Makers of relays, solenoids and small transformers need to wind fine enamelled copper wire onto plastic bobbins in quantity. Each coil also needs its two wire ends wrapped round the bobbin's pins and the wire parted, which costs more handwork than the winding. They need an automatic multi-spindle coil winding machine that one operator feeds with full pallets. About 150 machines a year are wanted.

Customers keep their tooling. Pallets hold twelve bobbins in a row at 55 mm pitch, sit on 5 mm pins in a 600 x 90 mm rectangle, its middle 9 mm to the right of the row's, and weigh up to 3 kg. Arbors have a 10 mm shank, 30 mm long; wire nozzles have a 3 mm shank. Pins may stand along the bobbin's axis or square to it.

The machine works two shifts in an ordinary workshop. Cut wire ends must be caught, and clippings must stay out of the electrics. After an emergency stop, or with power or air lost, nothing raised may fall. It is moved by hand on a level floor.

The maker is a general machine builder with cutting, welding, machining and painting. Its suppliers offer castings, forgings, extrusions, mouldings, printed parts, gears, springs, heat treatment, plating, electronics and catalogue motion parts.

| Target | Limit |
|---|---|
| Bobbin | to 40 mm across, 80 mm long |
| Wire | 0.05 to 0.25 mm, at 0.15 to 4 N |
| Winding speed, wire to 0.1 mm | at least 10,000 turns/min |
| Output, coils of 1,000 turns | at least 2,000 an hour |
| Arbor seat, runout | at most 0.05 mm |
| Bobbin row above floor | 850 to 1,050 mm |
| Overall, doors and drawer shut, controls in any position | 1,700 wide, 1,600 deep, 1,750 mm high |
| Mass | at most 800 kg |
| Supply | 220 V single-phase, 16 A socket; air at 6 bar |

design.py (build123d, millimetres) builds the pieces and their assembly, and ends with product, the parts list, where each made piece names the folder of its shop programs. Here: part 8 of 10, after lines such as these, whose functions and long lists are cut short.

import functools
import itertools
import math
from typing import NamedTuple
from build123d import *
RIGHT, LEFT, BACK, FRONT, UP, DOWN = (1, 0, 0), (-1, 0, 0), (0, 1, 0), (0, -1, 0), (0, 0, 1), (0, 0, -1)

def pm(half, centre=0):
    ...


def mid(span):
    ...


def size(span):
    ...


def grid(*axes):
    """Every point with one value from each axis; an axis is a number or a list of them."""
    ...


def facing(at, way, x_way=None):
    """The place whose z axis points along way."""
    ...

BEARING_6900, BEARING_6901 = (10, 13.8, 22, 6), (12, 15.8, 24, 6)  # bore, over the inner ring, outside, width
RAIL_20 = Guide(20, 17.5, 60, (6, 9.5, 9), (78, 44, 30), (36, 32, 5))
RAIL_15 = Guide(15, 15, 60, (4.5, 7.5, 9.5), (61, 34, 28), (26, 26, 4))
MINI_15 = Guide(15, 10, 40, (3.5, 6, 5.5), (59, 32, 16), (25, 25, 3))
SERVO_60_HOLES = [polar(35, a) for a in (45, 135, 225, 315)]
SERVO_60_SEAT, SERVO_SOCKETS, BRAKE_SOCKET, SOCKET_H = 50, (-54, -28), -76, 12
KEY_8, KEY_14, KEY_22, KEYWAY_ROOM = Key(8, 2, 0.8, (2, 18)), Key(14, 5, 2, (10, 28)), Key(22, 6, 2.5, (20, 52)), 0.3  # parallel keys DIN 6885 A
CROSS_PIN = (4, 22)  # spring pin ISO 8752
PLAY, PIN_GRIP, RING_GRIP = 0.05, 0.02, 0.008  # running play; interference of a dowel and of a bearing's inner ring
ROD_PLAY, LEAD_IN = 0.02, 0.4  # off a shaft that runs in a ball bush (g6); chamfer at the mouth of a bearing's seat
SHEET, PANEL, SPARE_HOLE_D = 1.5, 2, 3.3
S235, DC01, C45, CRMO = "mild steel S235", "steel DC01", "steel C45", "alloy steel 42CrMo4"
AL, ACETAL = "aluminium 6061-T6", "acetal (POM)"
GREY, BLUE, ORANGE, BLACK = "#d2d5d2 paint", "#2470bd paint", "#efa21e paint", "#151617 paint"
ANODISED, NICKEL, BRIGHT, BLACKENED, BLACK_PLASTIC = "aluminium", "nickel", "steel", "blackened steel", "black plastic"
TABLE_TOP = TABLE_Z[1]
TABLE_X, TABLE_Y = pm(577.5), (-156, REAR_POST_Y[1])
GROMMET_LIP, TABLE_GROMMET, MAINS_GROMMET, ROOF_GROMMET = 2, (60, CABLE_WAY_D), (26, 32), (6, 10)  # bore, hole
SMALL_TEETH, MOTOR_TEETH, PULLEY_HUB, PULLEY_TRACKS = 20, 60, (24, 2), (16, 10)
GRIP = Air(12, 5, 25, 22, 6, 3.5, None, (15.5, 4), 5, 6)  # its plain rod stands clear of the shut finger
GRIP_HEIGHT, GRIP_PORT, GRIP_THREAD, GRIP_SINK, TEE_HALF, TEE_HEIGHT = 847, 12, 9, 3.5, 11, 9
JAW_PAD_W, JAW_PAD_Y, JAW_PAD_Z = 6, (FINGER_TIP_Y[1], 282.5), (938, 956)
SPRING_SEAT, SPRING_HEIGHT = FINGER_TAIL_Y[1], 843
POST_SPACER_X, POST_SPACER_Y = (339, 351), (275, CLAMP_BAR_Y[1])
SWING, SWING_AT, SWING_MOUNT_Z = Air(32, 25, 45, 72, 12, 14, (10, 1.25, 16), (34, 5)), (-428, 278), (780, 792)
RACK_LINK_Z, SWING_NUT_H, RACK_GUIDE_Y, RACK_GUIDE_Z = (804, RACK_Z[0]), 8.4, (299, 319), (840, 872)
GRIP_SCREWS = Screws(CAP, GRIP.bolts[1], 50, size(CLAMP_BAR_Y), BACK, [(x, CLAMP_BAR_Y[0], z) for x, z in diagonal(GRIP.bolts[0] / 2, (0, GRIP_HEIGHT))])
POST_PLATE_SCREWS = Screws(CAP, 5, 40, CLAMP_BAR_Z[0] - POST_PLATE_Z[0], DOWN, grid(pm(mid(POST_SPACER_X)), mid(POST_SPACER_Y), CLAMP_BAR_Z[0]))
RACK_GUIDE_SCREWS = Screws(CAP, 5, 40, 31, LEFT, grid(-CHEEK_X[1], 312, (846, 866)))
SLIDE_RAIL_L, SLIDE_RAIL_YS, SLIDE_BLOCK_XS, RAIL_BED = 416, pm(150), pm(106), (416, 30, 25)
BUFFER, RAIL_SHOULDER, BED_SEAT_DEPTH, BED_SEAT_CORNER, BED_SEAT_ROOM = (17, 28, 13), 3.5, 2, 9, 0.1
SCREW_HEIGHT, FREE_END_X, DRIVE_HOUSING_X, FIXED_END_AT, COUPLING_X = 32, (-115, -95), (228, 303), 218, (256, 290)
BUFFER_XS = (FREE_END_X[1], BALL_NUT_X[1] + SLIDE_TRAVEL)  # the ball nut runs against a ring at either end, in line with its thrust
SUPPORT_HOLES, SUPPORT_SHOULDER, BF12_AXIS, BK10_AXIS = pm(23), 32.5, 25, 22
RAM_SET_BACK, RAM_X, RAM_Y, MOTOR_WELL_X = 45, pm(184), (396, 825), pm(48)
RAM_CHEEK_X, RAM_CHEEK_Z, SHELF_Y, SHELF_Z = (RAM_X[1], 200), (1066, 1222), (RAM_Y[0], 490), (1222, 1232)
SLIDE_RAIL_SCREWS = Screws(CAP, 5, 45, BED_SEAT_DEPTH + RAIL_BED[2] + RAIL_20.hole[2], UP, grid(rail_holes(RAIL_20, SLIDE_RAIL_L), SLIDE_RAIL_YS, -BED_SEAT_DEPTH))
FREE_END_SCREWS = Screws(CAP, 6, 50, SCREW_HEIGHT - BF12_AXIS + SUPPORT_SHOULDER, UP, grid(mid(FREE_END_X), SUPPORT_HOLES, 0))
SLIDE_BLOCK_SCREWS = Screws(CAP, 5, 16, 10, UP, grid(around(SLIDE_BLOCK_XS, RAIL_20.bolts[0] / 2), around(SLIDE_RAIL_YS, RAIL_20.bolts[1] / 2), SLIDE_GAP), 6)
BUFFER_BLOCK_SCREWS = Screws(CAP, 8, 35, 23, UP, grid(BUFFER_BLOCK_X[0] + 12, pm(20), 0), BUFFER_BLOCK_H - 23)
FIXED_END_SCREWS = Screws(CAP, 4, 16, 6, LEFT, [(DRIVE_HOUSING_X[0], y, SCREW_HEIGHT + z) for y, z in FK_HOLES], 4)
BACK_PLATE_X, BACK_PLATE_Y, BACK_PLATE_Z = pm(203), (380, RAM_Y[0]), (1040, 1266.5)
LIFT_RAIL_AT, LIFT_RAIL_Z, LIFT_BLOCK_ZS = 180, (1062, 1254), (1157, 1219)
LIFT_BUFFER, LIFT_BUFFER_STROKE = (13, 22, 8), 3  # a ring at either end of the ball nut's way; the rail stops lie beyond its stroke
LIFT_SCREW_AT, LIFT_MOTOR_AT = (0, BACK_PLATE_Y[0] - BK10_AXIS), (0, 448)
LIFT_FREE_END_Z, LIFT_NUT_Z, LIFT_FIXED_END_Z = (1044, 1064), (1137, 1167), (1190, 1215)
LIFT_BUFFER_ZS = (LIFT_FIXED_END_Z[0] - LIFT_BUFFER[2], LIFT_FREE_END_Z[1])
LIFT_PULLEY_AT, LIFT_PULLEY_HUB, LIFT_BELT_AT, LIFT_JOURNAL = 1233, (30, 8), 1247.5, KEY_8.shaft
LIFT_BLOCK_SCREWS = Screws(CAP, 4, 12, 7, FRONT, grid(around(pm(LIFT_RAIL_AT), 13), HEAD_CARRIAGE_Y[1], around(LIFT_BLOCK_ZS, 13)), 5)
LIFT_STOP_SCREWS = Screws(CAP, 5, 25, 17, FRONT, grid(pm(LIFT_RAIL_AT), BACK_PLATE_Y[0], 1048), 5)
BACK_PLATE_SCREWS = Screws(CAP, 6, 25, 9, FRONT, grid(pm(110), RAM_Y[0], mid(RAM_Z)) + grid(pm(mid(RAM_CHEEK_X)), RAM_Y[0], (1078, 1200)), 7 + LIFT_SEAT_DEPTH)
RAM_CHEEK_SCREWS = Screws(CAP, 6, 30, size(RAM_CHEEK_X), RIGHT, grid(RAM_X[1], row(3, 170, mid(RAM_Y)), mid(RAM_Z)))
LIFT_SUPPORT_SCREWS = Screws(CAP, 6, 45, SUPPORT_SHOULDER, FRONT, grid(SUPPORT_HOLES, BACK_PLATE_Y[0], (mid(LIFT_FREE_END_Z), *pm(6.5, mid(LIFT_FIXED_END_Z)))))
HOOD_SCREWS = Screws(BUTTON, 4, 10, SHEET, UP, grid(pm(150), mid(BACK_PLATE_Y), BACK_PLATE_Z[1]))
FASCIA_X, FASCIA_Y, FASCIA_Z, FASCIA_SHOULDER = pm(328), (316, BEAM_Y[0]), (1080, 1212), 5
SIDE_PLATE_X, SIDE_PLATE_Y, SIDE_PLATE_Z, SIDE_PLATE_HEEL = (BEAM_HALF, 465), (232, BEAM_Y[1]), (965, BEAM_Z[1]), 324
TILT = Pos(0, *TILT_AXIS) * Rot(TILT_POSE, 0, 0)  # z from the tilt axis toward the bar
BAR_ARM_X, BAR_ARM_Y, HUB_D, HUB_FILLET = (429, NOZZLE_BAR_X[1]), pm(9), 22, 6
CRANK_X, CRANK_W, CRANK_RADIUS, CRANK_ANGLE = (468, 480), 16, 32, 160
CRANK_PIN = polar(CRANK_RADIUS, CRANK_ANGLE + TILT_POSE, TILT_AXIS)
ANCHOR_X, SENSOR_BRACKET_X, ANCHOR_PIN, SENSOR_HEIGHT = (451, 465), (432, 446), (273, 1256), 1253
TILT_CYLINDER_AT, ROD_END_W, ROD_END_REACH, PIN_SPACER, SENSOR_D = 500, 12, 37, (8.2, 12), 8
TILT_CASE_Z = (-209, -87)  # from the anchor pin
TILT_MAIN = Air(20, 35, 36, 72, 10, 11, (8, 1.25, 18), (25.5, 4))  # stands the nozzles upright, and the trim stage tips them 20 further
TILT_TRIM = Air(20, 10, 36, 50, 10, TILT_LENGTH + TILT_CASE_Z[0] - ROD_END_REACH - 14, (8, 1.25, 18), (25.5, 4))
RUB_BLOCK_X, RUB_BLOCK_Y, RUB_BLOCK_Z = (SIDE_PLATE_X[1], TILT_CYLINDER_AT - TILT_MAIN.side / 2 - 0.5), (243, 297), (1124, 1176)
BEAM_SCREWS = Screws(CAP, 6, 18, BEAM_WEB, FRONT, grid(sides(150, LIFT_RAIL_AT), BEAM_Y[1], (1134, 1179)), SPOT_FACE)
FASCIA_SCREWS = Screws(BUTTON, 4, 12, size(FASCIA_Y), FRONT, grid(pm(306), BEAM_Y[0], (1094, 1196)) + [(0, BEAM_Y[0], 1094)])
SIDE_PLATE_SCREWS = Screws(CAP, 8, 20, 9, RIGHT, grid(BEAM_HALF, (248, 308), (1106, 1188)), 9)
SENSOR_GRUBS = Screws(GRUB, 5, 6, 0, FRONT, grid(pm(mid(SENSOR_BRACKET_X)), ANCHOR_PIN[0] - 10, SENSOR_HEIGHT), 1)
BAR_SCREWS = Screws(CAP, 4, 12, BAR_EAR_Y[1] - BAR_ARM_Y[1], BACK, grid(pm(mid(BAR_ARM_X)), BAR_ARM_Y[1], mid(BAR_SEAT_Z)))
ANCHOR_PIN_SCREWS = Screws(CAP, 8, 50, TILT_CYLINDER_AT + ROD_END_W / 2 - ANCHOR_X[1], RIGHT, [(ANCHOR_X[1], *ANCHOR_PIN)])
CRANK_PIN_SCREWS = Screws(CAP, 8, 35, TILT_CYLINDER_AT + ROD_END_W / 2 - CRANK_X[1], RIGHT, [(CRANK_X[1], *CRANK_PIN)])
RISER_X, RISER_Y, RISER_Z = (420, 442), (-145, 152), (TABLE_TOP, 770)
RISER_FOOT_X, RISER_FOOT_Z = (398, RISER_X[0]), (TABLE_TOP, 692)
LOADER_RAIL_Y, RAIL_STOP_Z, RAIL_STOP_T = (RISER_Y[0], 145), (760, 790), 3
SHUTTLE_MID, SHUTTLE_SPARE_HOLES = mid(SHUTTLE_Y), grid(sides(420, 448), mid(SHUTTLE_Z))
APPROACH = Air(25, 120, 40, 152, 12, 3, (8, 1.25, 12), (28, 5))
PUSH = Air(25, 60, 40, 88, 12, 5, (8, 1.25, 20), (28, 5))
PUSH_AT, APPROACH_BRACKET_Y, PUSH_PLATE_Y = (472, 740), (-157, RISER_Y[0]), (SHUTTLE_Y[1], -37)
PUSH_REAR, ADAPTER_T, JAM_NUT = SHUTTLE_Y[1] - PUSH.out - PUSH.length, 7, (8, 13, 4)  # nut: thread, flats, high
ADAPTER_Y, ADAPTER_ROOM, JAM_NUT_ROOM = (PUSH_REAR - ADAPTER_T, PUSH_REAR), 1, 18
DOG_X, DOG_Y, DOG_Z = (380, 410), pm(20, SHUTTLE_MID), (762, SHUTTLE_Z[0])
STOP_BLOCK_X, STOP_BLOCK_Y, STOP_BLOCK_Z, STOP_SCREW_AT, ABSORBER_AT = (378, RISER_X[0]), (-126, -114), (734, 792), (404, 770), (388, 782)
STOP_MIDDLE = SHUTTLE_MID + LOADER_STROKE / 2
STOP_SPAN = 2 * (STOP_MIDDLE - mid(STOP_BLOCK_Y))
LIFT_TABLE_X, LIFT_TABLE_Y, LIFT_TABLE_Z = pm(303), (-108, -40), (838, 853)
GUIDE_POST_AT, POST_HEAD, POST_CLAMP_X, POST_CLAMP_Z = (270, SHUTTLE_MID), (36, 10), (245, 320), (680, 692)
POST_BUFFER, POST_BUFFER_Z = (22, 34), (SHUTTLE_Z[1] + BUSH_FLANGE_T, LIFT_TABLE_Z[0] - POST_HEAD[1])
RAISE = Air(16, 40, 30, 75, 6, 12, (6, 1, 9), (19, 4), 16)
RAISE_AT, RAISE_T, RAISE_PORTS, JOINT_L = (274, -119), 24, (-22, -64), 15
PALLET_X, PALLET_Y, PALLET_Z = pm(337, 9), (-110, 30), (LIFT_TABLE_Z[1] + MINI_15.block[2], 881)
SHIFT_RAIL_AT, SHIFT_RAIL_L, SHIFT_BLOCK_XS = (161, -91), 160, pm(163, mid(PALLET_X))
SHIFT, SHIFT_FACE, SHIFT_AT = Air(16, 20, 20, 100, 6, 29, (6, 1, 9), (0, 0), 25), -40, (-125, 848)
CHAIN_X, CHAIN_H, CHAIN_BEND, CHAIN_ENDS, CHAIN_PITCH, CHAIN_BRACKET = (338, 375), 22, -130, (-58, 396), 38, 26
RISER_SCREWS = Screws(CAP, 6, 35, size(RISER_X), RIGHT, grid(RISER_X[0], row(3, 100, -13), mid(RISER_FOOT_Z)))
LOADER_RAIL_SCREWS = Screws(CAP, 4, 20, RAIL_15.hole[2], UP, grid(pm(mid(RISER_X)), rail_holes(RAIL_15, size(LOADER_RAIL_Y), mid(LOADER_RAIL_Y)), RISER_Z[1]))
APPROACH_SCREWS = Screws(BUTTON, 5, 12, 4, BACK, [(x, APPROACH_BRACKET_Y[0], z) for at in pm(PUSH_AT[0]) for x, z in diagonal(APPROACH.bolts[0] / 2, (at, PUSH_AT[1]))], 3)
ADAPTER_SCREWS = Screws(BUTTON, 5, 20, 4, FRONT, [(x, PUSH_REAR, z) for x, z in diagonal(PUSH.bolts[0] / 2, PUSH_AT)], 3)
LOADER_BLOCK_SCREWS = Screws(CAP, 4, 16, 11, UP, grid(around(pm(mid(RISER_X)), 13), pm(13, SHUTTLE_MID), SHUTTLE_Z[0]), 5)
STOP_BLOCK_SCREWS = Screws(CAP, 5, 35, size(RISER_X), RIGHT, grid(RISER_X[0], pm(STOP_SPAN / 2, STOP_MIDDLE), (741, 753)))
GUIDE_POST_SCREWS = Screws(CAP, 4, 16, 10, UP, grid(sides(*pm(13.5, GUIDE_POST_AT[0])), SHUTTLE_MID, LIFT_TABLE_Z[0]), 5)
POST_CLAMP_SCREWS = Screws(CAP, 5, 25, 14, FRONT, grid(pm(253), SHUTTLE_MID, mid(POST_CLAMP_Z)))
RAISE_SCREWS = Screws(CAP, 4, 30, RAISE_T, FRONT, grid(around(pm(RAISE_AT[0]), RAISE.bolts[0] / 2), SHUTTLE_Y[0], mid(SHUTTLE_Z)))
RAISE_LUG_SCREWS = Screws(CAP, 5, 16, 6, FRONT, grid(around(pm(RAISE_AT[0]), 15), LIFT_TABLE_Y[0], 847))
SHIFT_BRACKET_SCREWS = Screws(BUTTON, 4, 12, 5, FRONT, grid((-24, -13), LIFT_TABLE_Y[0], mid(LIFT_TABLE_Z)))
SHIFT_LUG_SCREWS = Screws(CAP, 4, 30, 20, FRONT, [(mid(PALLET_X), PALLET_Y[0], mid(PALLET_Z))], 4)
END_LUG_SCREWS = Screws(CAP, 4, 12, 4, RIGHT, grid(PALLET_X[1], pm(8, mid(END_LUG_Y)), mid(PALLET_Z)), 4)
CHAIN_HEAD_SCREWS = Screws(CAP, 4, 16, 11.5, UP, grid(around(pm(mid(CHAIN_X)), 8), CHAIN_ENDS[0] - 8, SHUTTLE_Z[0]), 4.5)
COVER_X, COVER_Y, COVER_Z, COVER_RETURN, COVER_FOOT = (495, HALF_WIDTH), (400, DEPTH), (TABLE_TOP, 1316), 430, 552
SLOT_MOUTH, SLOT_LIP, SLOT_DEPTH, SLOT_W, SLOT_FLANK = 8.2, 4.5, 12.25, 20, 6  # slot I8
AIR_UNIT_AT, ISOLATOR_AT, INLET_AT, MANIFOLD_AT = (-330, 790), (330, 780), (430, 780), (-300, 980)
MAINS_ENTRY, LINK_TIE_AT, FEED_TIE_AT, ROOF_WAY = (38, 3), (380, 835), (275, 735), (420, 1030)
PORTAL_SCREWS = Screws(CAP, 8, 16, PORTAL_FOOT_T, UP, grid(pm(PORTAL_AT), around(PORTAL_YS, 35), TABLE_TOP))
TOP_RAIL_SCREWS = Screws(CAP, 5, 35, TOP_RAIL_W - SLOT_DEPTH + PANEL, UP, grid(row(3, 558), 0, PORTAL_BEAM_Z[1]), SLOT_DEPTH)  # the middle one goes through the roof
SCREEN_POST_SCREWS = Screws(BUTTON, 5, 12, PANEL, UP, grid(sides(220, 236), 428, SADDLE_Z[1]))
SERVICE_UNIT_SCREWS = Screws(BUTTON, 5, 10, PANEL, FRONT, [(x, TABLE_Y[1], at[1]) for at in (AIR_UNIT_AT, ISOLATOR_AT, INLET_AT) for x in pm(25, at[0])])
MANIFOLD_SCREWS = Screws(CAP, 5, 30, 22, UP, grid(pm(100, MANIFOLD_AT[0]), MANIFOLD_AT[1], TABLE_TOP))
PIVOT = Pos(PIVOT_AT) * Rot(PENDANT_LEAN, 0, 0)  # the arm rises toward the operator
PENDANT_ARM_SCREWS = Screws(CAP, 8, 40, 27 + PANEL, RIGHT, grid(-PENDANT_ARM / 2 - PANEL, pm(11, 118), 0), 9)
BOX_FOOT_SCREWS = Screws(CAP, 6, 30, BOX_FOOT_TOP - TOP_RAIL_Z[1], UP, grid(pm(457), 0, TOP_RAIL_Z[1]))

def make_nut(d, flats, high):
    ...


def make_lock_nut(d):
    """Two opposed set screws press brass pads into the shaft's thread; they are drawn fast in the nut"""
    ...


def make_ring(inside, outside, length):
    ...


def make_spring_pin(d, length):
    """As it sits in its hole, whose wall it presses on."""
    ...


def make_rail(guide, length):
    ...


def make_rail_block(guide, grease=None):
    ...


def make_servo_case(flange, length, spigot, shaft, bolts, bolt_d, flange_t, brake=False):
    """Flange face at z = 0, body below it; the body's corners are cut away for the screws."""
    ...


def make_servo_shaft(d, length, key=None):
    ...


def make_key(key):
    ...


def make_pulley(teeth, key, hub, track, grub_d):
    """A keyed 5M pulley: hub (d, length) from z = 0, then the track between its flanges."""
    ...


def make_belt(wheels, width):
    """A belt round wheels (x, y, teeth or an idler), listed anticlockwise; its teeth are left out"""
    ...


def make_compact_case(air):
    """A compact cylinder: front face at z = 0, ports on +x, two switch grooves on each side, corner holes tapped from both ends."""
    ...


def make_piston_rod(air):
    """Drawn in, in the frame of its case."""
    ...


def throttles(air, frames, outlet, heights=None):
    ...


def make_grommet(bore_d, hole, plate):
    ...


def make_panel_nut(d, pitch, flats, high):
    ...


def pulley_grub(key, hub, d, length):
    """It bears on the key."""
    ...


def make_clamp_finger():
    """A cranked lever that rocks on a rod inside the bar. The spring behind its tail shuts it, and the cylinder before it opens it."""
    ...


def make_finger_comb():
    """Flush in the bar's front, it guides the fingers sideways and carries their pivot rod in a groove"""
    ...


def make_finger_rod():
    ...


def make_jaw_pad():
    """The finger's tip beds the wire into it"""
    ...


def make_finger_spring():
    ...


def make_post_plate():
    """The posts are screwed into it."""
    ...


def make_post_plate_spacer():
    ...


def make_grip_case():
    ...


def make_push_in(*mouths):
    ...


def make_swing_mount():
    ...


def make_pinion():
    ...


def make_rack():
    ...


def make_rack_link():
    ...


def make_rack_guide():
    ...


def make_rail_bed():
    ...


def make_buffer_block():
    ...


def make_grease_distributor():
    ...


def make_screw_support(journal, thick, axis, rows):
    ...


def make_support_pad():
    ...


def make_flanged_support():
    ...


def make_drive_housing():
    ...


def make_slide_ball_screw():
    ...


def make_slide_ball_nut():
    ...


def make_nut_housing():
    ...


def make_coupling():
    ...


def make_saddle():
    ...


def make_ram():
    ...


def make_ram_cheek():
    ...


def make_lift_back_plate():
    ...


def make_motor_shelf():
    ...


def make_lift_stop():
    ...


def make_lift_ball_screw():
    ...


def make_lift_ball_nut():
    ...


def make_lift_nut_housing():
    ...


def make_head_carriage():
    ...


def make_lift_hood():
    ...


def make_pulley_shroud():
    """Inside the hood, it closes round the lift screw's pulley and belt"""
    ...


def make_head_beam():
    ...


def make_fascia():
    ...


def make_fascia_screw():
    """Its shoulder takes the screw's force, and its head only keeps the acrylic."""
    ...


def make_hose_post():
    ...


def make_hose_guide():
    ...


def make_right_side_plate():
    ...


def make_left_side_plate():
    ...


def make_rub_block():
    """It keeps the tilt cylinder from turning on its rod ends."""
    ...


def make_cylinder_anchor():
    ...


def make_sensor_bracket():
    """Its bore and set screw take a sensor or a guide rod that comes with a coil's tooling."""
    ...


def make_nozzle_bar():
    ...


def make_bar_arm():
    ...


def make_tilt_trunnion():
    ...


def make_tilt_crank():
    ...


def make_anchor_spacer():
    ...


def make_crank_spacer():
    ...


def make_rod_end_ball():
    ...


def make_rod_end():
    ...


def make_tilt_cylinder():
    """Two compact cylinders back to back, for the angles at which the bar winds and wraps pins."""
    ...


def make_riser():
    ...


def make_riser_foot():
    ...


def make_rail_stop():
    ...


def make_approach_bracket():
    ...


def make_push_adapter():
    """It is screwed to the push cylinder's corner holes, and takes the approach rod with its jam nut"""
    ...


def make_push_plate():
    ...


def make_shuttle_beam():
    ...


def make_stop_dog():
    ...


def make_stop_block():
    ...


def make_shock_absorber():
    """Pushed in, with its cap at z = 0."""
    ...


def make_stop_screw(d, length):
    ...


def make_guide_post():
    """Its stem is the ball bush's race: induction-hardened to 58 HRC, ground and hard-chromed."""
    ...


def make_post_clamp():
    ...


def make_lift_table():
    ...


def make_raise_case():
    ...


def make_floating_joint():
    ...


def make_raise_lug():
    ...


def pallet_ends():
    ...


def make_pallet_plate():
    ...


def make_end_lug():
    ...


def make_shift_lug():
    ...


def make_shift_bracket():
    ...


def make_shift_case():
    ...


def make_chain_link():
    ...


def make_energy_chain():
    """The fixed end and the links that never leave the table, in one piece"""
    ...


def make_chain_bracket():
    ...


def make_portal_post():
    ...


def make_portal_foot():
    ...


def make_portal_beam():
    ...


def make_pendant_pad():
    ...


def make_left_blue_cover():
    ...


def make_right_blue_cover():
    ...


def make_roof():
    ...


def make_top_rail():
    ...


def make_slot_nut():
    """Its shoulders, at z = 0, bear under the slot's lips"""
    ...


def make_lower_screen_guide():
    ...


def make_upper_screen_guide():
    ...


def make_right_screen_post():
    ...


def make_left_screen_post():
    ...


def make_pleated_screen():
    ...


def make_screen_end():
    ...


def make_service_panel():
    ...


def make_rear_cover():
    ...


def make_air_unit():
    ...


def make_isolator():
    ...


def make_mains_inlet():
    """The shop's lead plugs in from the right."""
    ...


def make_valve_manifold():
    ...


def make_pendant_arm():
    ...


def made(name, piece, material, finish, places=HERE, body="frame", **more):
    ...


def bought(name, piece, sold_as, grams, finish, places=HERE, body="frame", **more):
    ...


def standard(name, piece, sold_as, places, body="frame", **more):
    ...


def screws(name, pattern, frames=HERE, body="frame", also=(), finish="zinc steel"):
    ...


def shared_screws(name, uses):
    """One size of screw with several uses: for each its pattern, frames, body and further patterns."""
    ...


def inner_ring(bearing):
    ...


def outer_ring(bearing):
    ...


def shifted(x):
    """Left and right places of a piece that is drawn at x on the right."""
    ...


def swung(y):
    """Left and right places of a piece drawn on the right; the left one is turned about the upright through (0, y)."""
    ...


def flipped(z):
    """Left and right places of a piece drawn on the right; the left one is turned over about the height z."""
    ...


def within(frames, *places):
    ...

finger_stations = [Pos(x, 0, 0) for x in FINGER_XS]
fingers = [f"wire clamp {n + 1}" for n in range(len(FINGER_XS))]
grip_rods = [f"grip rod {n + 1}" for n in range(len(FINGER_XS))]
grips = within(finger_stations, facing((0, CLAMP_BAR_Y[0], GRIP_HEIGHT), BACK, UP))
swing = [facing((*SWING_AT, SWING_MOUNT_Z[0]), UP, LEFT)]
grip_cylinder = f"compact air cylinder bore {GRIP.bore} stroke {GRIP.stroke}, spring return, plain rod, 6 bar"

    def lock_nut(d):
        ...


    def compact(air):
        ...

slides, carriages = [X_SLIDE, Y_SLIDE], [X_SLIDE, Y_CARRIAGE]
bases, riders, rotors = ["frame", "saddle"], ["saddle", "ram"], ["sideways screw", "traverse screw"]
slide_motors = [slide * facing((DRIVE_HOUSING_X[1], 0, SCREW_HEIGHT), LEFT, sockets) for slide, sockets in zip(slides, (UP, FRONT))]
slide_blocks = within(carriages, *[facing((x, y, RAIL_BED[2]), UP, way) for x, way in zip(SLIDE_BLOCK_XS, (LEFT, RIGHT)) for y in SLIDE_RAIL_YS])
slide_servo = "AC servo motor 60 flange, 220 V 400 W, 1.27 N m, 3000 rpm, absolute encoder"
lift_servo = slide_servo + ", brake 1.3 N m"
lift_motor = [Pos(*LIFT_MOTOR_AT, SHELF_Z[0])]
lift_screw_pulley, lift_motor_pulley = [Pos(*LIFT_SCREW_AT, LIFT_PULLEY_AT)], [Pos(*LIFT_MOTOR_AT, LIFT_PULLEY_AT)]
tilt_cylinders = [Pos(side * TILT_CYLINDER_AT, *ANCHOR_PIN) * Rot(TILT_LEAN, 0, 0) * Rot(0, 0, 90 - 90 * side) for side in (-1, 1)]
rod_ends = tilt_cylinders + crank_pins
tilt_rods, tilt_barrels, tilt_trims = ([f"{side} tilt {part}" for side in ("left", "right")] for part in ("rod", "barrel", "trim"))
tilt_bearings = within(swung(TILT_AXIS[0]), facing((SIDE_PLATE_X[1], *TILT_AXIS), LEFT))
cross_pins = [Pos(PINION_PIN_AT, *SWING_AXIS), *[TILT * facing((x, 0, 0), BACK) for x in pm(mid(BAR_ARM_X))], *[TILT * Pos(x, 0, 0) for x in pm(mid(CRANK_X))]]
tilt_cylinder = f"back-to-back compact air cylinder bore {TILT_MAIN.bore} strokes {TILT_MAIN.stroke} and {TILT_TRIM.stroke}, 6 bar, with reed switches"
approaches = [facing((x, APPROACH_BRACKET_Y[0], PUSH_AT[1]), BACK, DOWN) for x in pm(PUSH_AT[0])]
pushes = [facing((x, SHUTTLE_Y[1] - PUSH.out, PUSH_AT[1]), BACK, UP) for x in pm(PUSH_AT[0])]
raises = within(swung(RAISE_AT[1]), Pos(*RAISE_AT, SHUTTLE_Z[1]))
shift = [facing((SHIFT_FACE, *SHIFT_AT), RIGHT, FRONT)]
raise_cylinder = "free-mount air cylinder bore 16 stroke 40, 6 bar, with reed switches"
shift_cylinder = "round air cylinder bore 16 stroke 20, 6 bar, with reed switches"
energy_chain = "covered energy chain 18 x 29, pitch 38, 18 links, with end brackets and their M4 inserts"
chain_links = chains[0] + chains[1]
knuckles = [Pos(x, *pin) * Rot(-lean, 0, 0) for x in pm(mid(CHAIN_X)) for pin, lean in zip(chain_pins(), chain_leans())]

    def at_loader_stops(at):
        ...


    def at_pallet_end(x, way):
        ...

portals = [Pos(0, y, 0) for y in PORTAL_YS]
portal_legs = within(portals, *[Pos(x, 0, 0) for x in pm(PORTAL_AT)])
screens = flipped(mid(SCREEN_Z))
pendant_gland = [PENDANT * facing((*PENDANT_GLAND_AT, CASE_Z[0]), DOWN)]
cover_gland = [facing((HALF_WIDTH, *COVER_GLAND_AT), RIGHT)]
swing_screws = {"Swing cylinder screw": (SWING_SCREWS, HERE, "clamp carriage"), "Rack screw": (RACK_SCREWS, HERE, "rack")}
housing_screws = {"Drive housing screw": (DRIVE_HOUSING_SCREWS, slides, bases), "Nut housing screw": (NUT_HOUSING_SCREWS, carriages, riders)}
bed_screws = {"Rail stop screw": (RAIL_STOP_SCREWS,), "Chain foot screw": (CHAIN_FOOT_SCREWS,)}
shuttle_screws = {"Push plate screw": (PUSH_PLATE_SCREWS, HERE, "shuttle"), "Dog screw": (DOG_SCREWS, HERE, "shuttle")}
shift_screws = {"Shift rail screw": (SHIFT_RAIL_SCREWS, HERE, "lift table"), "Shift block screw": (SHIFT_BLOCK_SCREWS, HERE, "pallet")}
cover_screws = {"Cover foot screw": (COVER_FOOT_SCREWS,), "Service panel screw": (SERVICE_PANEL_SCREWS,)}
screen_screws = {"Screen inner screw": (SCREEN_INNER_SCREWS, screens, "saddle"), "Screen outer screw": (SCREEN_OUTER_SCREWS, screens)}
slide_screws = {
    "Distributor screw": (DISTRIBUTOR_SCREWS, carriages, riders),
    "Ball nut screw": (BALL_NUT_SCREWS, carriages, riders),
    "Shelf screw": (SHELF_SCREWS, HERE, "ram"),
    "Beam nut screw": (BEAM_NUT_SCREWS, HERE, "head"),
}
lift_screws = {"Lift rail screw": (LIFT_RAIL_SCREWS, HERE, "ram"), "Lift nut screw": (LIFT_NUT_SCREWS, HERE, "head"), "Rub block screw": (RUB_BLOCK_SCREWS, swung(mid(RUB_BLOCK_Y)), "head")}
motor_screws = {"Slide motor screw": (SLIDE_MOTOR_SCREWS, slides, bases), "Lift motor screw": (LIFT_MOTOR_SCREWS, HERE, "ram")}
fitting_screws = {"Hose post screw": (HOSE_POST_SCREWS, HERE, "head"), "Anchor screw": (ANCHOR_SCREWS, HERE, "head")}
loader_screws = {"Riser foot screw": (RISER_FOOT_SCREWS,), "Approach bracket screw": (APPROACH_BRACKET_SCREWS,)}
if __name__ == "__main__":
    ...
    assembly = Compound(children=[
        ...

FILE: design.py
        *made("Post plate", make_post_plate(), S235, BLACKENED, body="clamp bar"),  # Post plate
        *made("Post plate spacer", make_post_plate_spacer(), AL, ANODISED, shifted(mid(POST_SPACER_X)), "clamp bar"),  # Post plate spacer
        *screws("Post plate screw", POST_PLATE_SCREWS, body="clamp bar"),  # Post plate screw
        *bought("Grip cylinder", make_grip_case(), grip_cylinder, 30, ANODISED, grips, "clamp bar"),  # Grip cylinder
        *bought("Grip rod", make_piston_rod(GRIP), grip_cylinder, 6, "chrome", grips, grip_rods),  # Grip rod
        *screws("Grip cylinder screw", GRIP_SCREWS, finger_stations, "clamp bar"),  # Grip cylinder screw
        *bought("Grip elbow", make_push_in(TEE_HALF), "elbow M5, tube 4", 5, NICKEL, throttles(GRIP, grips[:1], BACK, [-GRIP_PORT]), "clamp bar"),  # Grip elbow
        *bought("Grip tee", make_push_in(*pm(TEE_HALF)), "branch tee M5, tube 4", 7, NICKEL, throttles(GRIP, grips[1:], BACK, [-GRIP_PORT]), "clamp bar"),  # Grip tee
        *made("Clamp finger", make_clamp_finger(), C45, NICKEL, finger_stations, fingers),  # Clamp finger
        *bought("Jaw pad", make_jaw_pad(), f"polyurethane strip {JAW_PAD_W} x {size(JAW_PAD_Y)} x {size(JAW_PAD_Z)}, 90 Shore A", 0.2, BLACK_PLASTIC, finger_stations, "clamp bar"),  # Jaw pad
        *made("Finger comb", make_finger_comb(), AL, ANODISED, body="clamp bar"),  # Finger comb
        *made("Finger rod", make_finger_rod(), C45, NICKEL, body="clamp bar"),  # Finger rod
        *made("Finger spring", make_finger_spring(), "spring steel", BRIGHT, within(finger_stations, facing((0, SPRING_SEAT, SPRING_HEIGHT), BACK)), "clamp bar"),  # Finger spring
        *made("Swing mount", make_swing_mount(), AL, ANODISED, body="clamp carriage"),  # Swing mount
        *bought("Swing cylinder", make_compact_case(SWING), compact(SWING), 260, ANODISED, swing, "clamp carriage"),  # Swing cylinder
        *bought("Swing rod", make_piston_rod(SWING), compact(SWING), 70, "chrome", swing, "rack"),  # Swing rod
        *shared_screws("Swing drive screw", swing_screws),  # Swing drive screw
        *standard("Swing rod nut", make_nut(10, 16, SWING_NUT_H), "ISO4032 M10x1.25", [Pos(*SWING_AT, RACK_LINK_Z[0] - SWING_NUT_H)], "rack"),  # Swing rod nut
        *made("Rack link", make_rack_link(), C45, NICKEL, body="rack"),  # Rack link
        *made("Rack", make_rack(), C45, BLACKENED, body="rack"),  # Rack
        *made("Rack guide", make_rack_guide(), "bronze CuSn12", NICKEL, body="clamp carriage"),  # Rack guide
        *screws("Rack guide screw", RACK_GUIDE_SCREWS, body="clamp carriage"),  # Rack guide screw
        *made("Pinion", make_pinion(), C45, BLACKENED, body="clamp bar"),  # Pinion
        *made("Rail bed", make_rail_bed(), AL, ANODISED, within(slides, Pos(0, -size(SLIDE_RAIL_YS), 0), Location()), bases),  # Rail bed
        *bought("Slide rail", make_rail(RAIL_20, SLIDE_RAIL_L), "profile rail 20 x 416 with square blocks", 915, BRIGHT, within(slides, *[Pos(0, y, RAIL_BED[2]) for y in SLIDE_RAIL_YS]), bases),  # Slide rail
        *screws("Slide rail screw", SLIDE_RAIL_SCREWS, slides, bases),  # Slide rail screw
        *bought("Slide block", make_rail_block(RAIL_20, "tube"), "profile rail 20 x 416 with square blocks", 300, BRIGHT, slide_blocks, riders),  # Slide block
        *screws("Slide block screw", SLIDE_BLOCK_SCREWS, carriages, riders),  # Slide block screw
        *bought("Slide buffer", make_ring(*BUFFER), "polyurethane buffer ring 28 x 17 x 13, 90 Shore A", 6, BLACK_PLASTIC, within(slides, *[facing((x, 0, SCREW_HEIGHT), RIGHT) for x in BUFFER_XS]), bases),  # Slide buffer
        *made("Buffer block", make_buffer_block(), AL, ANODISED, slides, bases),  # Buffer block
        *screws("Buffer block screw", BUFFER_BLOCK_SCREWS, slides, bases),  # Buffer block screw
        *bought("Grease distributor", make_grease_distributor(), "progressive grease distributor, five unions for tube 4, with an extended nipple", 130, ANODISED, carriages, riders),  # Grease distributor
        *shared_screws("Slide fixing screw", slide_screws),  # Slide fixing screw
        *made("Support pad", make_support_pad(), AL, ANODISED, slides, bases),  # Support pad
        *bought("Slide free support", make_screw_support(10, size(FREE_END_X), BF12_AXIS, 0), "support bearing unit BF12", 300, BLACKENED, within(slides, Pos(mid(FREE_END_X), 0, SCREW_HEIGHT - BF12_AXIS)), bases),  # Slide free support
        *screws("Free support screw", FREE_END_SCREWS, slides, bases),  # Free support screw
        *made("Drive housing", make_drive_housing(), AL, ANODISED, slides, bases),  # Drive housing
        *shared_screws("Slide housing screw", housing_screws),  # Slide housing screw
        *bought("Slide fixed support", make_flanged_support(), "support bearing unit FK12, angular-contact pair", 260, BLACKENED, slides, bases),  # Slide fixed support
        *screws("Fixed support screw", FIXED_END_SCREWS, slides, bases),  # Fixed support screw
        *bought("Slide ball screw", make_slide_ball_screw(), "ball screw 16 x 10", 540, BRIGHT, slides, rotors),  # Slide ball screw
        *bought("Slide ball nut", make_slide_ball_nut(), "ball screw 16 x 10", 230, BRIGHT, carriages, riders),  # Slide ball nut
        *made("Nut housing", make_nut_housing(), AL, ANODISED, carriages, riders),  # Nut housing
        *bought("Coupling", make_coupling(), "disc coupling 30 with clamp hubs, bores 10 and 14", 50, ANODISED, slides, rotors),  # Coupling
        *bought("Slide motor case", make_servo_case(60, 100, (SERVO_60_SEAT - ROD_PLAY, 3), 14, SERVO_60_HOLES, 5.5, 7), slide_servo, 1220, BLACK, slide_motors, bases),  # Slide motor case
        *bought("Slide motor shaft", make_servo_shaft(14, 30), slide_servo, 80, BRIGHT, slide_motors, rotors),  # Slide motor shaft
        *shared_screws("Axis motor screw", motor_screws),  # Axis motor screw
        *made("Saddle", make_saddle(), AL, BLACK, body="saddle"),  # Saddle
        *made("Ram", make_ram(), AL, ANODISED, body="ram"),  # Ram
        *made("Ram cheek", make_ram_cheek(), AL, ANODISED, shifted(mid(RAM_CHEEK_X)), "ram"),  # Ram cheek
        *screws("Ram cheek screw", RAM_CHEEK_SCREWS, swung(mid(RAM_Y)), "ram"),  # Ram cheek screw
        *made("Lift back plate", make_lift_back_plate(), AL, ANODISED, body="ram"),  # Lift back plate
        *screws("Back plate screw", BACK_PLATE_SCREWS, body="ram"),  # Back plate screw
        *made("Motor shelf", make_motor_shelf(), AL, ANODISED, body="ram"),  # Motor shelf
        *bought("Lift rail", make_rail(RAIL_15, size(LIFT_RAIL_Z)), "profile rail 15 x 192 with square blocks", 280, BRIGHT, [facing((x, BACK_PLATE_Y[0], mid(LIFT_RAIL_Z)), FRONT, UP) for x in pm(LIFT_RAIL_AT)], "ram"),  # Lift rail
        *shared_screws("Head guide screw", lift_screws),  # Head guide screw
        *bought("Lift block", make_rail_block(RAIL_15, "side nipple"), "profile rail 15 x 192 with square blocks", 180, BRIGHT, [facing(at, FRONT, UP if at[0] > 0 else DOWN) for at in grid(pm(LIFT_RAIL_AT), BACK_PLATE_Y[0], LIFT_BLOCK_ZS)], "head"),  # Lift block
        *made("Head carriage", make_head_carriage(), AL, ANODISED, flipped(mid(LIFT_BLOCK_ZS)), "head"),  # Head carriage
        *screws("Lift block screw", LIFT_BLOCK_SCREWS, body="head"),  # Lift block screw
        *made("Lift stop", make_lift_stop(), AL, ANODISED, shifted(LIFT_RAIL_AT), "ram"),  # Lift stop
        *screws("Lift stop screw", LIFT_STOP_SCREWS, body="ram"),  # Lift stop screw
        *bought("Lift free support", make_screw_support(LIFT_JOURNAL, size(LIFT_FREE_END_Z), BK10_AXIS, 0), "support bearing unit BF10", 290, NICKEL, [facing((0, BACK_PLATE_Y[0], mid(LIFT_FREE_END_Z)), FRONT, UP)], "ram"),  # Lift free support
        *bought("Lift fixed support", make_screw_support(10, size(LIFT_FIXED_END_Z), BK10_AXIS, pm(6.5)), "support bearing unit BK10, angular-contact pair", 390, NICKEL, [facing((0, BACK_PLATE_Y[0], mid(LIFT_FIXED_END_Z)), FRONT, UP)], "ram"),  # Lift fixed support
        *screws("Lift support screw", LIFT_SUPPORT_SCREWS, body="ram"),  # Lift support screw
        *bought("Lift buffer", make_ring(*LIFT_BUFFER), "polyurethane buffer ring 22 x 13 x 8", 3, BLACK_PLASTIC, [Pos(*LIFT_SCREW_AT, z) for z in LIFT_BUFFER_ZS], "ram"),  # Lift buffer
        *bought("Lift ball screw", make_lift_ball_screw(), "ball screw 12 x 5", 150, BRIGHT, body="lift screw"),  # Lift ball screw
        *bought("Lift ball nut", make_lift_ball_nut(), "ball screw 12 x 5", 130, BRIGHT, body="head"),  # Lift ball nut
        *bought("Lift lock nut", make_lock_nut(10), lock_nut(10), 10, BLACKENED, [Pos(*LIFT_SCREW_AT, LIFT_FIXED_END_Z[1] + PLAY)], "lift screw"),  # Lift lock nut
        *made("Lift nut housing", make_lift_nut_housing(), AL, ANODISED, body="head"),  # Lift nut housing
        *bought("Lift motor case", make_servo_case(60, 135, (SERVO_60_SEAT - ROD_PLAY, 3), KEY_14.shaft, SERVO_60_HOLES, 5.5, 7, brake=True), lift_servo, 1700, BLACK, lift_motor, "ram"),  # Lift motor case
        *bought("Lift motor shaft", make_servo_shaft(KEY_14.shaft, 30, KEY_14), lift_servo, 80, BRIGHT, lift_motor, "lift motor"),  # Lift motor shaft
        *bought("Lift screw key", make_key(KEY_8), "parallel key 2 x 2 x 16, DIN 6885 A", 0.5, BRIGHT, lift_screw_pulley, "lift screw"),  # Lift screw key
        *bought("Lift screw pulley", make_pulley(SMALL_TEETH, KEY_8, LIFT_PULLEY_HUB, PULLEY_TRACKS[1], 4), "timing pulley 5M, 20 teeth, bore 8 with keyway", 35, ANODISED, lift_screw_pulley, "lift screw"),  # Lift screw pulley
        *bought("Lift motor pulley", make_pulley(SMALL_TEETH, KEY_14, LIFT_PULLEY_HUB, PULLEY_TRACKS[1], 4), "timing pulley 5M, 20 teeth, bore 14 with keyway", 30, ANODISED, lift_motor_pulley, "lift motor"),  # Lift motor pulley
        *screws("Lift pulley set screw", pulley_grub(KEY_8, LIFT_PULLEY_HUB, 4, 10), lift_screw_pulley, "lift screw"),  # Lift pulley set screw
        *screws("Lift motor set screw", pulley_grub(KEY_14, LIFT_PULLEY_HUB, 4, 6), lift_motor_pulley, "lift motor"),  # Lift motor set screw
        *bought("Lift belt", make_belt([(0, 0, SMALL_TEETH), (0, LIFT_MOTOR_AT[1] - LIFT_SCREW_AT[1], SMALL_TEETH)], 9), "timing belt 280-5M-9", 10, "black rubber", [Pos(*LIFT_SCREW_AT, LIFT_BELT_AT)], "ram", material="rubber"),  # Lift belt
        *made("Lift hood", make_lift_hood(), DC01, BLUE, body="ram"),  # Lift hood
        *made("Pulley shroud", make_pulley_shroud(), DC01, BLUE, body="ram"),  # Pulley shroud
        *screws("Lift hood screw", HOOD_SCREWS, body="ram"),  # Lift hood screw
        *made("Head beam", make_head_beam(), "aluminium A356", ORANGE, body="head"),  # Head beam
        *screws("Beam screw", BEAM_SCREWS, body="head"),  # Beam screw
        *made("Hose post", make_hose_post(), AL, ANODISED, body="head"),  # Hose post
        *made("Hose guide", make_hose_guide(), AL, BLACK, body="head"),  # Hose guide
        *shared_screws("Head fitting screw", fitting_screws),  # Head fitting screw
        *made("Fascia", make_fascia(), "acrylic", "#0c2fa0 plastic", body="head"),  # Fascia
        *bought("Fascia screw", make_fascia_screw(), "button head shoulder screw M4 x 8, shoulder 5 x 4", 2, "zinc steel", [facing((x, FASCIA_Y[0], z), FRONT) for x, _, z in FASCIA_SCREWS.at], "head"),  # Fascia screw
        *made("Left side plate", make_left_side_plate(), AL, ANODISED, body="head"),  # Left side plate
        *made("Right side plate", make_right_side_plate(), AL, ANODISED, body="head"),  # Right side plate
        *screws("Side plate screw", SIDE_PLATE_SCREWS, swung(mid([at[1] for at in SIDE_PLATE_SCREWS.at[1:3]])), "head"),  # Side plate screw
        *made("Rub block", make_rub_block(), ACETAL, "white plastic", swung(mid(RUB_BLOCK_Y)), "head"),  # Rub block
        *made("Cylinder anchor", make_cylinder_anchor(), AL, ANODISED, shifted(mid(ANCHOR_X)), "head"),  # Cylinder anchor
        *made("Sensor bracket", make_sensor_bracket(), AL, ANODISED, shifted(mid(SENSOR_BRACKET_X)), "head"),  # Sensor bracket
        *screws("Sensor set screw", SENSOR_GRUBS, body="head", finish=BLACKENED),  # Sensor set screw
        *standard("Tilt bearing outer", outer_ring(BEARING_6900), "BEARING 6900", tilt_bearings, "head"),  # Tilt bearing outer
        *standard("Tilt bearing inner", inner_ring(BEARING_6900), "BEARING 6900", tilt_bearings, "nozzle bar"),  # Tilt bearing inner
        *made("Nozzle bar", make_nozzle_bar(), C45, NICKEL, [TILT], "nozzle bar"),  # Nozzle bar
        *made("Bar arm", make_bar_arm(), C45, BLACKENED, within([TILT], *shifted(mid(BAR_ARM_X))), "nozzle bar"),  # Bar arm
        *screws("Bar screw", BAR_SCREWS, within([TILT], *swung(0)), "nozzle bar"),  # Bar screw
        *made("Tilt trunnion", make_tilt_trunnion(), C45, BRIGHT, within([TILT], *swung(0)), "nozzle bar"),  # Tilt trunnion
        *bought("Crank shim", make_ring(10.1, 13.5, CRANK_X[0] - SIDE_PLATE_X[1]), "bearing spacer ring 10 x 13.5 x 3", 2, BRIGHT, within(tilt_bearings, Rot(180, 0, 0)), "nozzle bar"),  # Crank shim
        *made("Tilt crank", make_tilt_crank(), C45, NICKEL, within([TILT], *shifted(mid(CRANK_X))), "nozzle bar"),  # Tilt crank
        *bought("Cross pin", make_spring_pin(*CROSS_PIN), "spring pin {} x {}, ISO 8752".format(*CROSS_PIN), 1.4, BLACKENED, cross_pins, ["clamp bar", *["nozzle bar"] * 4]),  # Cross pin
        *made("Anchor spacer", make_anchor_spacer(), C45, NICKEL, within(swung(ANCHOR_PIN[0]), facing(ANCHOR_PIN_SCREWS.at[0], RIGHT)), "head"),  # Anchor spacer
        *made("Crank spacer", make_crank_spacer(), C45, NICKEL, within(swung(CRANK_PIN[0]), facing(CRANK_PIN_SCREWS.at[0], RIGHT)), "nozzle bar"),  # Crank spacer
        *screws("Anchor pin screw", ANCHOR_PIN_SCREWS, swung(ANCHOR_PIN[0]), "head"),  # Anchor pin screw
        *screws("Crank pin screw", CRANK_PIN_SCREWS, swung(CRANK_PIN[0]), "nozzle bar"),  # Crank pin screw
        *bought("Rod end ball", make_rod_end_ball(), "rod end M8, right hand", 8, "chrome", rod_ends, ["head", "nozzle bar"]),  # Rod end ball
        *bought("Rod end", make_rod_end(), "rod end M8, right hand", 38, "zinc steel", rod_ends, tilt_rods + tilt_trims),  # Rod end
        *standard("Rod end nut", make_nut(8, 13, 4), "ISO4035 M8", within(rod_ends, Pos(0, 0, -ROD_END_REACH - 4)), tilt_rods + tilt_trims),  # Rod end nut
        *bought("Tilt main rod", make_piston_rod(TILT_MAIN), tilt_cylinder, 55, "chrome", within(tilt_cylinders, Pos(0, 0, TILT_CASE_Z[1] + TILT_MAIN.stroke)), tilt_rods),  # Tilt main rod
        *bought("Tilt cylinder", make_tilt_cylinder(), tilt_cylinder, 300, ANODISED, tilt_cylinders, tilt_barrels),  # Tilt cylinder
        *bought("Tilt trim rod", make_piston_rod(TILT_TRIM), tilt_cylinder, 45, "chrome", within(tilt_cylinders, facing((0, 0, TILT_CASE_Z[0] - TILT_TRIM.stroke), DOWN)), tilt_trims),  # Tilt trim rod
        *made("Riser", make_riser(), AL, ANODISED, shifted(mid(RISER_X))),  # Riser
        *made("Riser foot", make_riser_foot(), AL, ANODISED, shifted(mid(RISER_FOOT_X))),  # Riser foot
        *screws("Riser screw", RISER_SCREWS, swung(RISER_SCREWS.at[1][1])),  # Riser screw
        *shared_screws("Loader base screw", loader_screws),  # Loader base screw
        *bought("Loader rail", make_rail(RAIL_15, size(LOADER_RAIL_Y)), "profile rail 15 x 290 with square block", 460, BRIGHT, [facing((x, mid(LOADER_RAIL_Y), RISER_Z[1]), UP, BACK) for x in pm(mid(RISER_X))]),  # Loader rail
        *screws("Loader rail screw", LOADER_RAIL_SCREWS),  # Loader rail screw
        *bought("Loader block", make_rail_block(RAIL_15, "end nipple"), "profile rail 15 x 290 with square block", 180, "#26382f paint", [facing((x, SHUTTLE_MID, RISER_Z[1]), UP, BACK) for x in pm(mid(RISER_X))], "shuttle"),  # Loader block
        *made("Rail stop", make_rail_stop(), S235, NICKEL, shifted(mid(RISER_X))),  # Rail stop
        *shared_screws("Loader bed screw", bed_screws),  # Loader bed screw
        *made("Stop block", make_stop_block(), AL, ANODISED, within(swung(STOP_MIDDLE), Location(), Pos(0, STOP_SPAN, 0))),  # Stop block
        *screws("Stop block screw", STOP_BLOCK_SCREWS, swung(STOP_MIDDLE)),  # Stop block screw
        *standard("Loader stop screw", make_stop_screw(8, 40), "ROD M8x40", within(at_loader_stops(STOP_SCREW_AT), Pos(0, 0, 40))),  # Loader stop screw
        *standard("Loader stop nut", make_nut(8, 13, 6.8), "ISO4032 M8", within(at_loader_stops(STOP_SCREW_AT), Pos(0, 0, DOG_Y[0] - STOP_BLOCK_Y[0]))),  # Loader stop nut
        *bought("Shock absorber", make_shock_absorber(), "shock absorber M10x1 with nut", 25, BLACKENED, at_loader_stops(ABSORBER_AT)),  # Shock absorber
        *made("Approach bracket", make_approach_bracket(), S235, NICKEL, flipped(PUSH_AT[1])),  # Approach bracket
        *bought("Approach cylinder", make_compact_case(APPROACH), compact(APPROACH), 400, ANODISED, approaches),  # Approach cylinder
        *bought("Approach rod", make_piston_rod(APPROACH), compact(APPROACH), 140, "chrome", approaches, "push cylinders"),  # Approach rod
        *screws("Approach cylinder screw", APPROACH_SCREWS),  # Approach cylinder screw

        *standard("Approach rod nut", make_nut(*JAM_NUT), "ISO4035 M8", [facing((x, ADAPTER_Y[0], PUSH_AT[1]), FRONT) for x in pm(PUSH_AT[0])], "push cylinders"),  # Approach rod nut
        *made("Push adapter", make_push_adapter(), S235, NICKEL, shifted(PUSH_AT[0]), "push cylinders"),  # Push adapter
        *screws("Push adapter screw", ADAPTER_SCREWS, shifted(PUSH_AT[0]), "push cylinders"),  # Push adapter screw
        *bought("Push cylinder", make_compact_case(PUSH), compact(PUSH), 250, ANODISED, pushes, "push cylinders"),  # Push cylinder
        *bought("Push rod", make_piston_rod(PUSH), compact(PUSH), 85, "chrome", pushes, "shuttle"),  # Push rod
        *made("Push plate", make_push_plate(), S235, NICKEL, swung(mid(PUSH_PLATE_Y)), "shuttle"),  # Push plate
        *standard("Push rod nut", make_nut(8, 13, 6.8), "ISO4032 M8", [facing((x, PUSH_PLATE_Y[1], PUSH_AT[1]), BACK) for x in pm(PUSH_AT[0])], "shuttle"),  # Push rod nut
        *shared_screws("Shuttle screw", shuttle_screws),  # Shuttle screw
        *made("Shuttle beam", make_shuttle_beam(), AL, ANODISED, body="shuttle"),  # Shuttle beam
        *screws("Loader block screw", LOADER_BLOCK_SCREWS, body="shuttle"),  # Loader block screw
        *made("Stop dog", make_stop_dog(), C45, NICKEL, shifted(mid(DOG_X)), "shuttle"),  # Stop dog
        *bought("Post buffer", make_ring(*POST_BUFFER, size(POST_BUFFER_Z)), "polyurethane buffer ring 34 x 22 x 6", 4, "#4a3414 plastic", [Pos(x, SHUTTLE_MID, POST_BUFFER_Z[0]) for x in pm(GUIDE_POST_AT[0])], "shuttle"),  # Post buffer
        *made("Guide post", make_guide_post(), C45, "chrome", shifted(GUIDE_POST_AT[0]), "lift table"),  # Guide post
        *made("Post clamp", make_post_clamp(), S235, NICKEL, flipped(mid(POST_CLAMP_Z)), "lift table"),  # Post clamp
        *screws("Post clamp screw", POST_CLAMP_SCREWS, body="lift table"),  # Post clamp screw
        *made("Lift table", make_lift_table(), AL, ANODISED, body="lift table"),  # Lift table
        *screws("Guide post screw", GUIDE_POST_SCREWS, body="lift table"),  # Guide post screw
        *bought("Raise cylinder", make_raise_case(), raise_cylinder, 110, ANODISED, raises, "shuttle"),  # Raise cylinder
        *bought("Raise rod", make_piston_rod(RAISE), raise_cylinder, 22, "chrome", raises, "lift table"),  # Raise rod
        *screws("Raise cylinder screw", RAISE_SCREWS, body="shuttle"),  # Raise cylinder screw
        *bought("Raise joint", make_floating_joint(), "floating joint M6", 15, NICKEL, within(raises, Pos(0, 0, RAISE.out)), "lift table"),  # Raise joint
        *made("Raise lug", make_raise_lug(), S235, NICKEL, shifted(RAISE_AT[0]), "lift table"),  # Raise lug
        *screws("Raise lug screw", RAISE_LUG_SCREWS, body="lift table"),  # Raise lug screw
        *bought("Shift rail", make_rail(MINI_15, SHIFT_RAIL_L), "miniature profile rail 15 x 160 with long block", 170, BRIGHT, [Pos(x, SHIFT_RAIL_AT[1], LIFT_TABLE_Z[1]) for x in pm(SHIFT_RAIL_AT[0])], "lift table"),  # Shift rail
        *shared_screws("Shift guide screw", shift_screws),  # Shift guide screw
        *bought("Shift block", make_rail_block(MINI_15, "small nipple"), "miniature profile rail 15 x 160 with long block", 90, BRIGHT, [Pos(x, SHIFT_RAIL_AT[1], LIFT_TABLE_Z[1]) for x in SHIFT_BLOCK_XS], "pallet"),  # Shift block
        *made("Pallet plate", make_pallet_plate(), AL, ANODISED, body="pallet"),  # Pallet plate
        *made("End lug", make_end_lug(), AL, ANODISED, pallet_ends(), "pallet"),  # End lug
        *screws("End lug screw", END_LUG_SCREWS, pallet_ends(), "pallet"),  # End lug screw
        *standard("Left shift stop", make_stop_screw(6, 40), "ROD M6x40", at_pallet_end(LIFT_TABLE_X[0] - SHIFT.stroke - 40, LEFT), "pallet"),  # Left shift stop
        *standard("Right shift stop", make_stop_screw(6, 75), "ROD M6x75", at_pallet_end(LIFT_TABLE_X[1] + 75, RIGHT), "pallet"),  # Right shift stop
        *standard("Shift stop nut", make_nut(6, 10, 3), "ISO4035 M6", at_pallet_end(PALLET_X[0], RIGHT) + at_pallet_end(PALLET_X[1], LEFT), "pallet"),  # Shift stop nut
        *made("Shift bracket", make_shift_bracket(), S235, NICKEL, body="lift table"),  # Shift bracket
        *screws("Shift bracket screw", SHIFT_BRACKET_SCREWS, body="lift table"),  # Shift bracket screw
        *bought("Shift cylinder", make_shift_case(), shift_cylinder, 70, "stainless steel", shift, "lift table"),  # Shift cylinder
        *bought("Shift rod", make_piston_rod(SHIFT), shift_cylinder, 20, "chrome", shift, "pallet"),  # Shift rod
        *bought("Shift joint", make_floating_joint(), "floating joint M6", 15, NICKEL, within(shift, Pos(0, 0, SHIFT.out)), "pallet"),  # Shift joint
        *made("Shift lug", make_shift_lug(), S235, NICKEL, body="pallet"),  # Shift lug
        *screws("Shift lug screw", SHIFT_LUG_SCREWS, body="pallet"),  # Shift lug screw
        *bought("Energy chain", make_energy_chain(), energy_chain, 190, BLACK_PLASTIC, shifted(mid(CHAIN_X))),  # Energy chain
        *bought("Chain link", make_chain_link(), energy_chain, 17, BLACK_PLASTIC, knuckles, chain_links),  # Chain link
        *bought("Chain bracket", make_chain_bracket(), energy_chain, 12, BLACK_PLASTIC, shifted(mid(CHAIN_X)), "shuttle"),  # Chain bracket
        *screws("Chain head screw", CHAIN_HEAD_SCREWS, body="shuttle"),  # Chain head screw
        *made("Portal foot", make_portal_foot(), S235, GREY, portal_legs),  # Portal foot
        *made("Portal post", make_portal_post(), S235, GREY, portal_legs),  # Portal post
        *made("Portal beam", make_portal_beam(), S235, GREY, portals),  # Portal beam
        *made("Pendant pad", make_pendant_pad(), S235, GREY),  # Pendant pad
        *screws("Portal screw", PORTAL_SCREWS),  # Portal screw
        *made("Left blue cover", make_left_blue_cover(), DC01, BLUE),  # Left blue cover
        *made("Right blue cover", make_right_blue_cover(), DC01, BLUE),  # Right blue cover
        *shared_screws("Cover screw", cover_screws),  # Cover screw
        *made("Roof", make_roof(), DC01, GREY),  # Roof
        *bought("Roof grommet", make_grommet(*ROOF_GROMMET, PANEL), "open rubber grommet 6, for a hole 10 in a sheet 2", 0.5, "black rubber", [Pos(*ROOF_WAY, COVER_Z[1] - PANEL / 2)], material="rubber"),  # Roof grommet
        *made("Upper screen guide", make_upper_screen_guide(), DC01, "#d8cf9e paint"),  # Upper screen guide
        *made("Lower screen guide", make_lower_screen_guide(), DC01, BLACK),  # Lower screen guide
        *made("Left screen post", make_left_screen_post(), DC01, BLACK, body="saddle"),  # Left screen post
        *made("Right screen post", make_right_screen_post(), DC01, BLACK, body="saddle"),  # Right screen post
        *screws("Screen post screw", SCREEN_POST_SCREWS, body="saddle"),  # Screen post screw
        *bought("Pleated screen", make_pleated_screen(), "pleated way cover 257 x 20, coated fabric, with end frames", 220, "black fabric", screens, material="fabric"),  # Pleated screen
        *bought("Screen end", make_screen_end(), "pleated way cover 257 x 20, coated fabric, with end frames", 35, BLACK_PLASTIC, screens, "saddle"),  # Screen end
        *shared_screws("Screen end screw", screen_screws),  # Screen end screw
        *made("Top rail", make_top_rail(), "aluminium 6063-T6", ANODISED, portals),  # Top rail
        *screws("Top rail screw", TOP_RAIL_SCREWS, portals),  # Top rail screw
        *bought("Slot nut", make_slot_nut(), "slot nut I8, M6", 15, "zinc steel", within(portals, *[Pos(x, y, z - SLOT_LIP) for x, y, z in BOX_FOOT_SCREWS.at])),  # Slot nut
        *made("Service panel", make_service_panel(), DC01, GREY),  # Service panel
        *bought("Mains grommet", make_grommet(*MAINS_GROMMET, PANEL), "open rubber grommet 26, for a hole 32 in a sheet 2", 3, "black rubber", [facing((x, TABLE_Y[1] - PANEL / 2, z), BACK) for x, z in (ISOLATOR_AT, INLET_AT)], material="rubber"),  # Mains grommet
        *bought("Air unit", make_air_unit(), "filter-regulator G1/4 with gauge and 24 V soft-start and dump valve", 700, "grey plastic", [Pos(AIR_UNIT_AT[0], TABLE_Y[1], AIR_UNIT_AT[1])]),  # Air unit
        *bought("Main switch", make_isolator(), "enclosed lockable isolator, 2 poles, 250 V 25 A", 300, "#d9b81c plastic", [Pos(ISOLATOR_AT[0], TABLE_Y[1], ISOLATOR_AT[1])]),  # Main switch
        *screws("Service unit screw", SERVICE_UNIT_SCREWS),  # Service unit screw
        *bought("Mains inlet", make_mains_inlet(), "wall-mounted mains plug IEC 60309, 2P+E, 250 V 16 A", 150, "#2a5fb4 plastic", [Pos(INLET_AT[0], TABLE_Y[1], INLET_AT[1])]),  # Mains inlet
        *bought("Gland nut", make_panel_nut(16, 1.5, 20, 4), "gland lock nut M16x1.5", 2, "grey plastic", within(cover_gland, Pos(0, 0, -PANEL - 4)) + within(pendant_gland, Pos(0, 0, -SHEET - 4)), ["frame", "pendant"]),  # Gland nut
        *bought("Valve manifold", make_valve_manifold(), "manifold of nine 5/2 solenoid valves, spring return with P to B, 24 V 2.5 W each, four on double pilot check plates, with twin push-in outlets, plugs for the spare ones, silencers and a D-sub 15 socket", 1950, ANODISED, [Pos(*MANIFOLD_AT, TABLE_TOP)]),  # Valve manifold
        *screws("Manifold screw", MANIFOLD_SCREWS),  # Manifold screw
        *made("Rear cover", make_rear_cover(), DC01, GREY),  # Rear cover
        *made("Pendant arm", make_pendant_arm(), AL, GREY, [PIVOT]),  # Pendant arm
        *screws("Pendant arm screw", PENDANT_ARM_SCREWS, [PIVOT]),  # Pendant arm screw
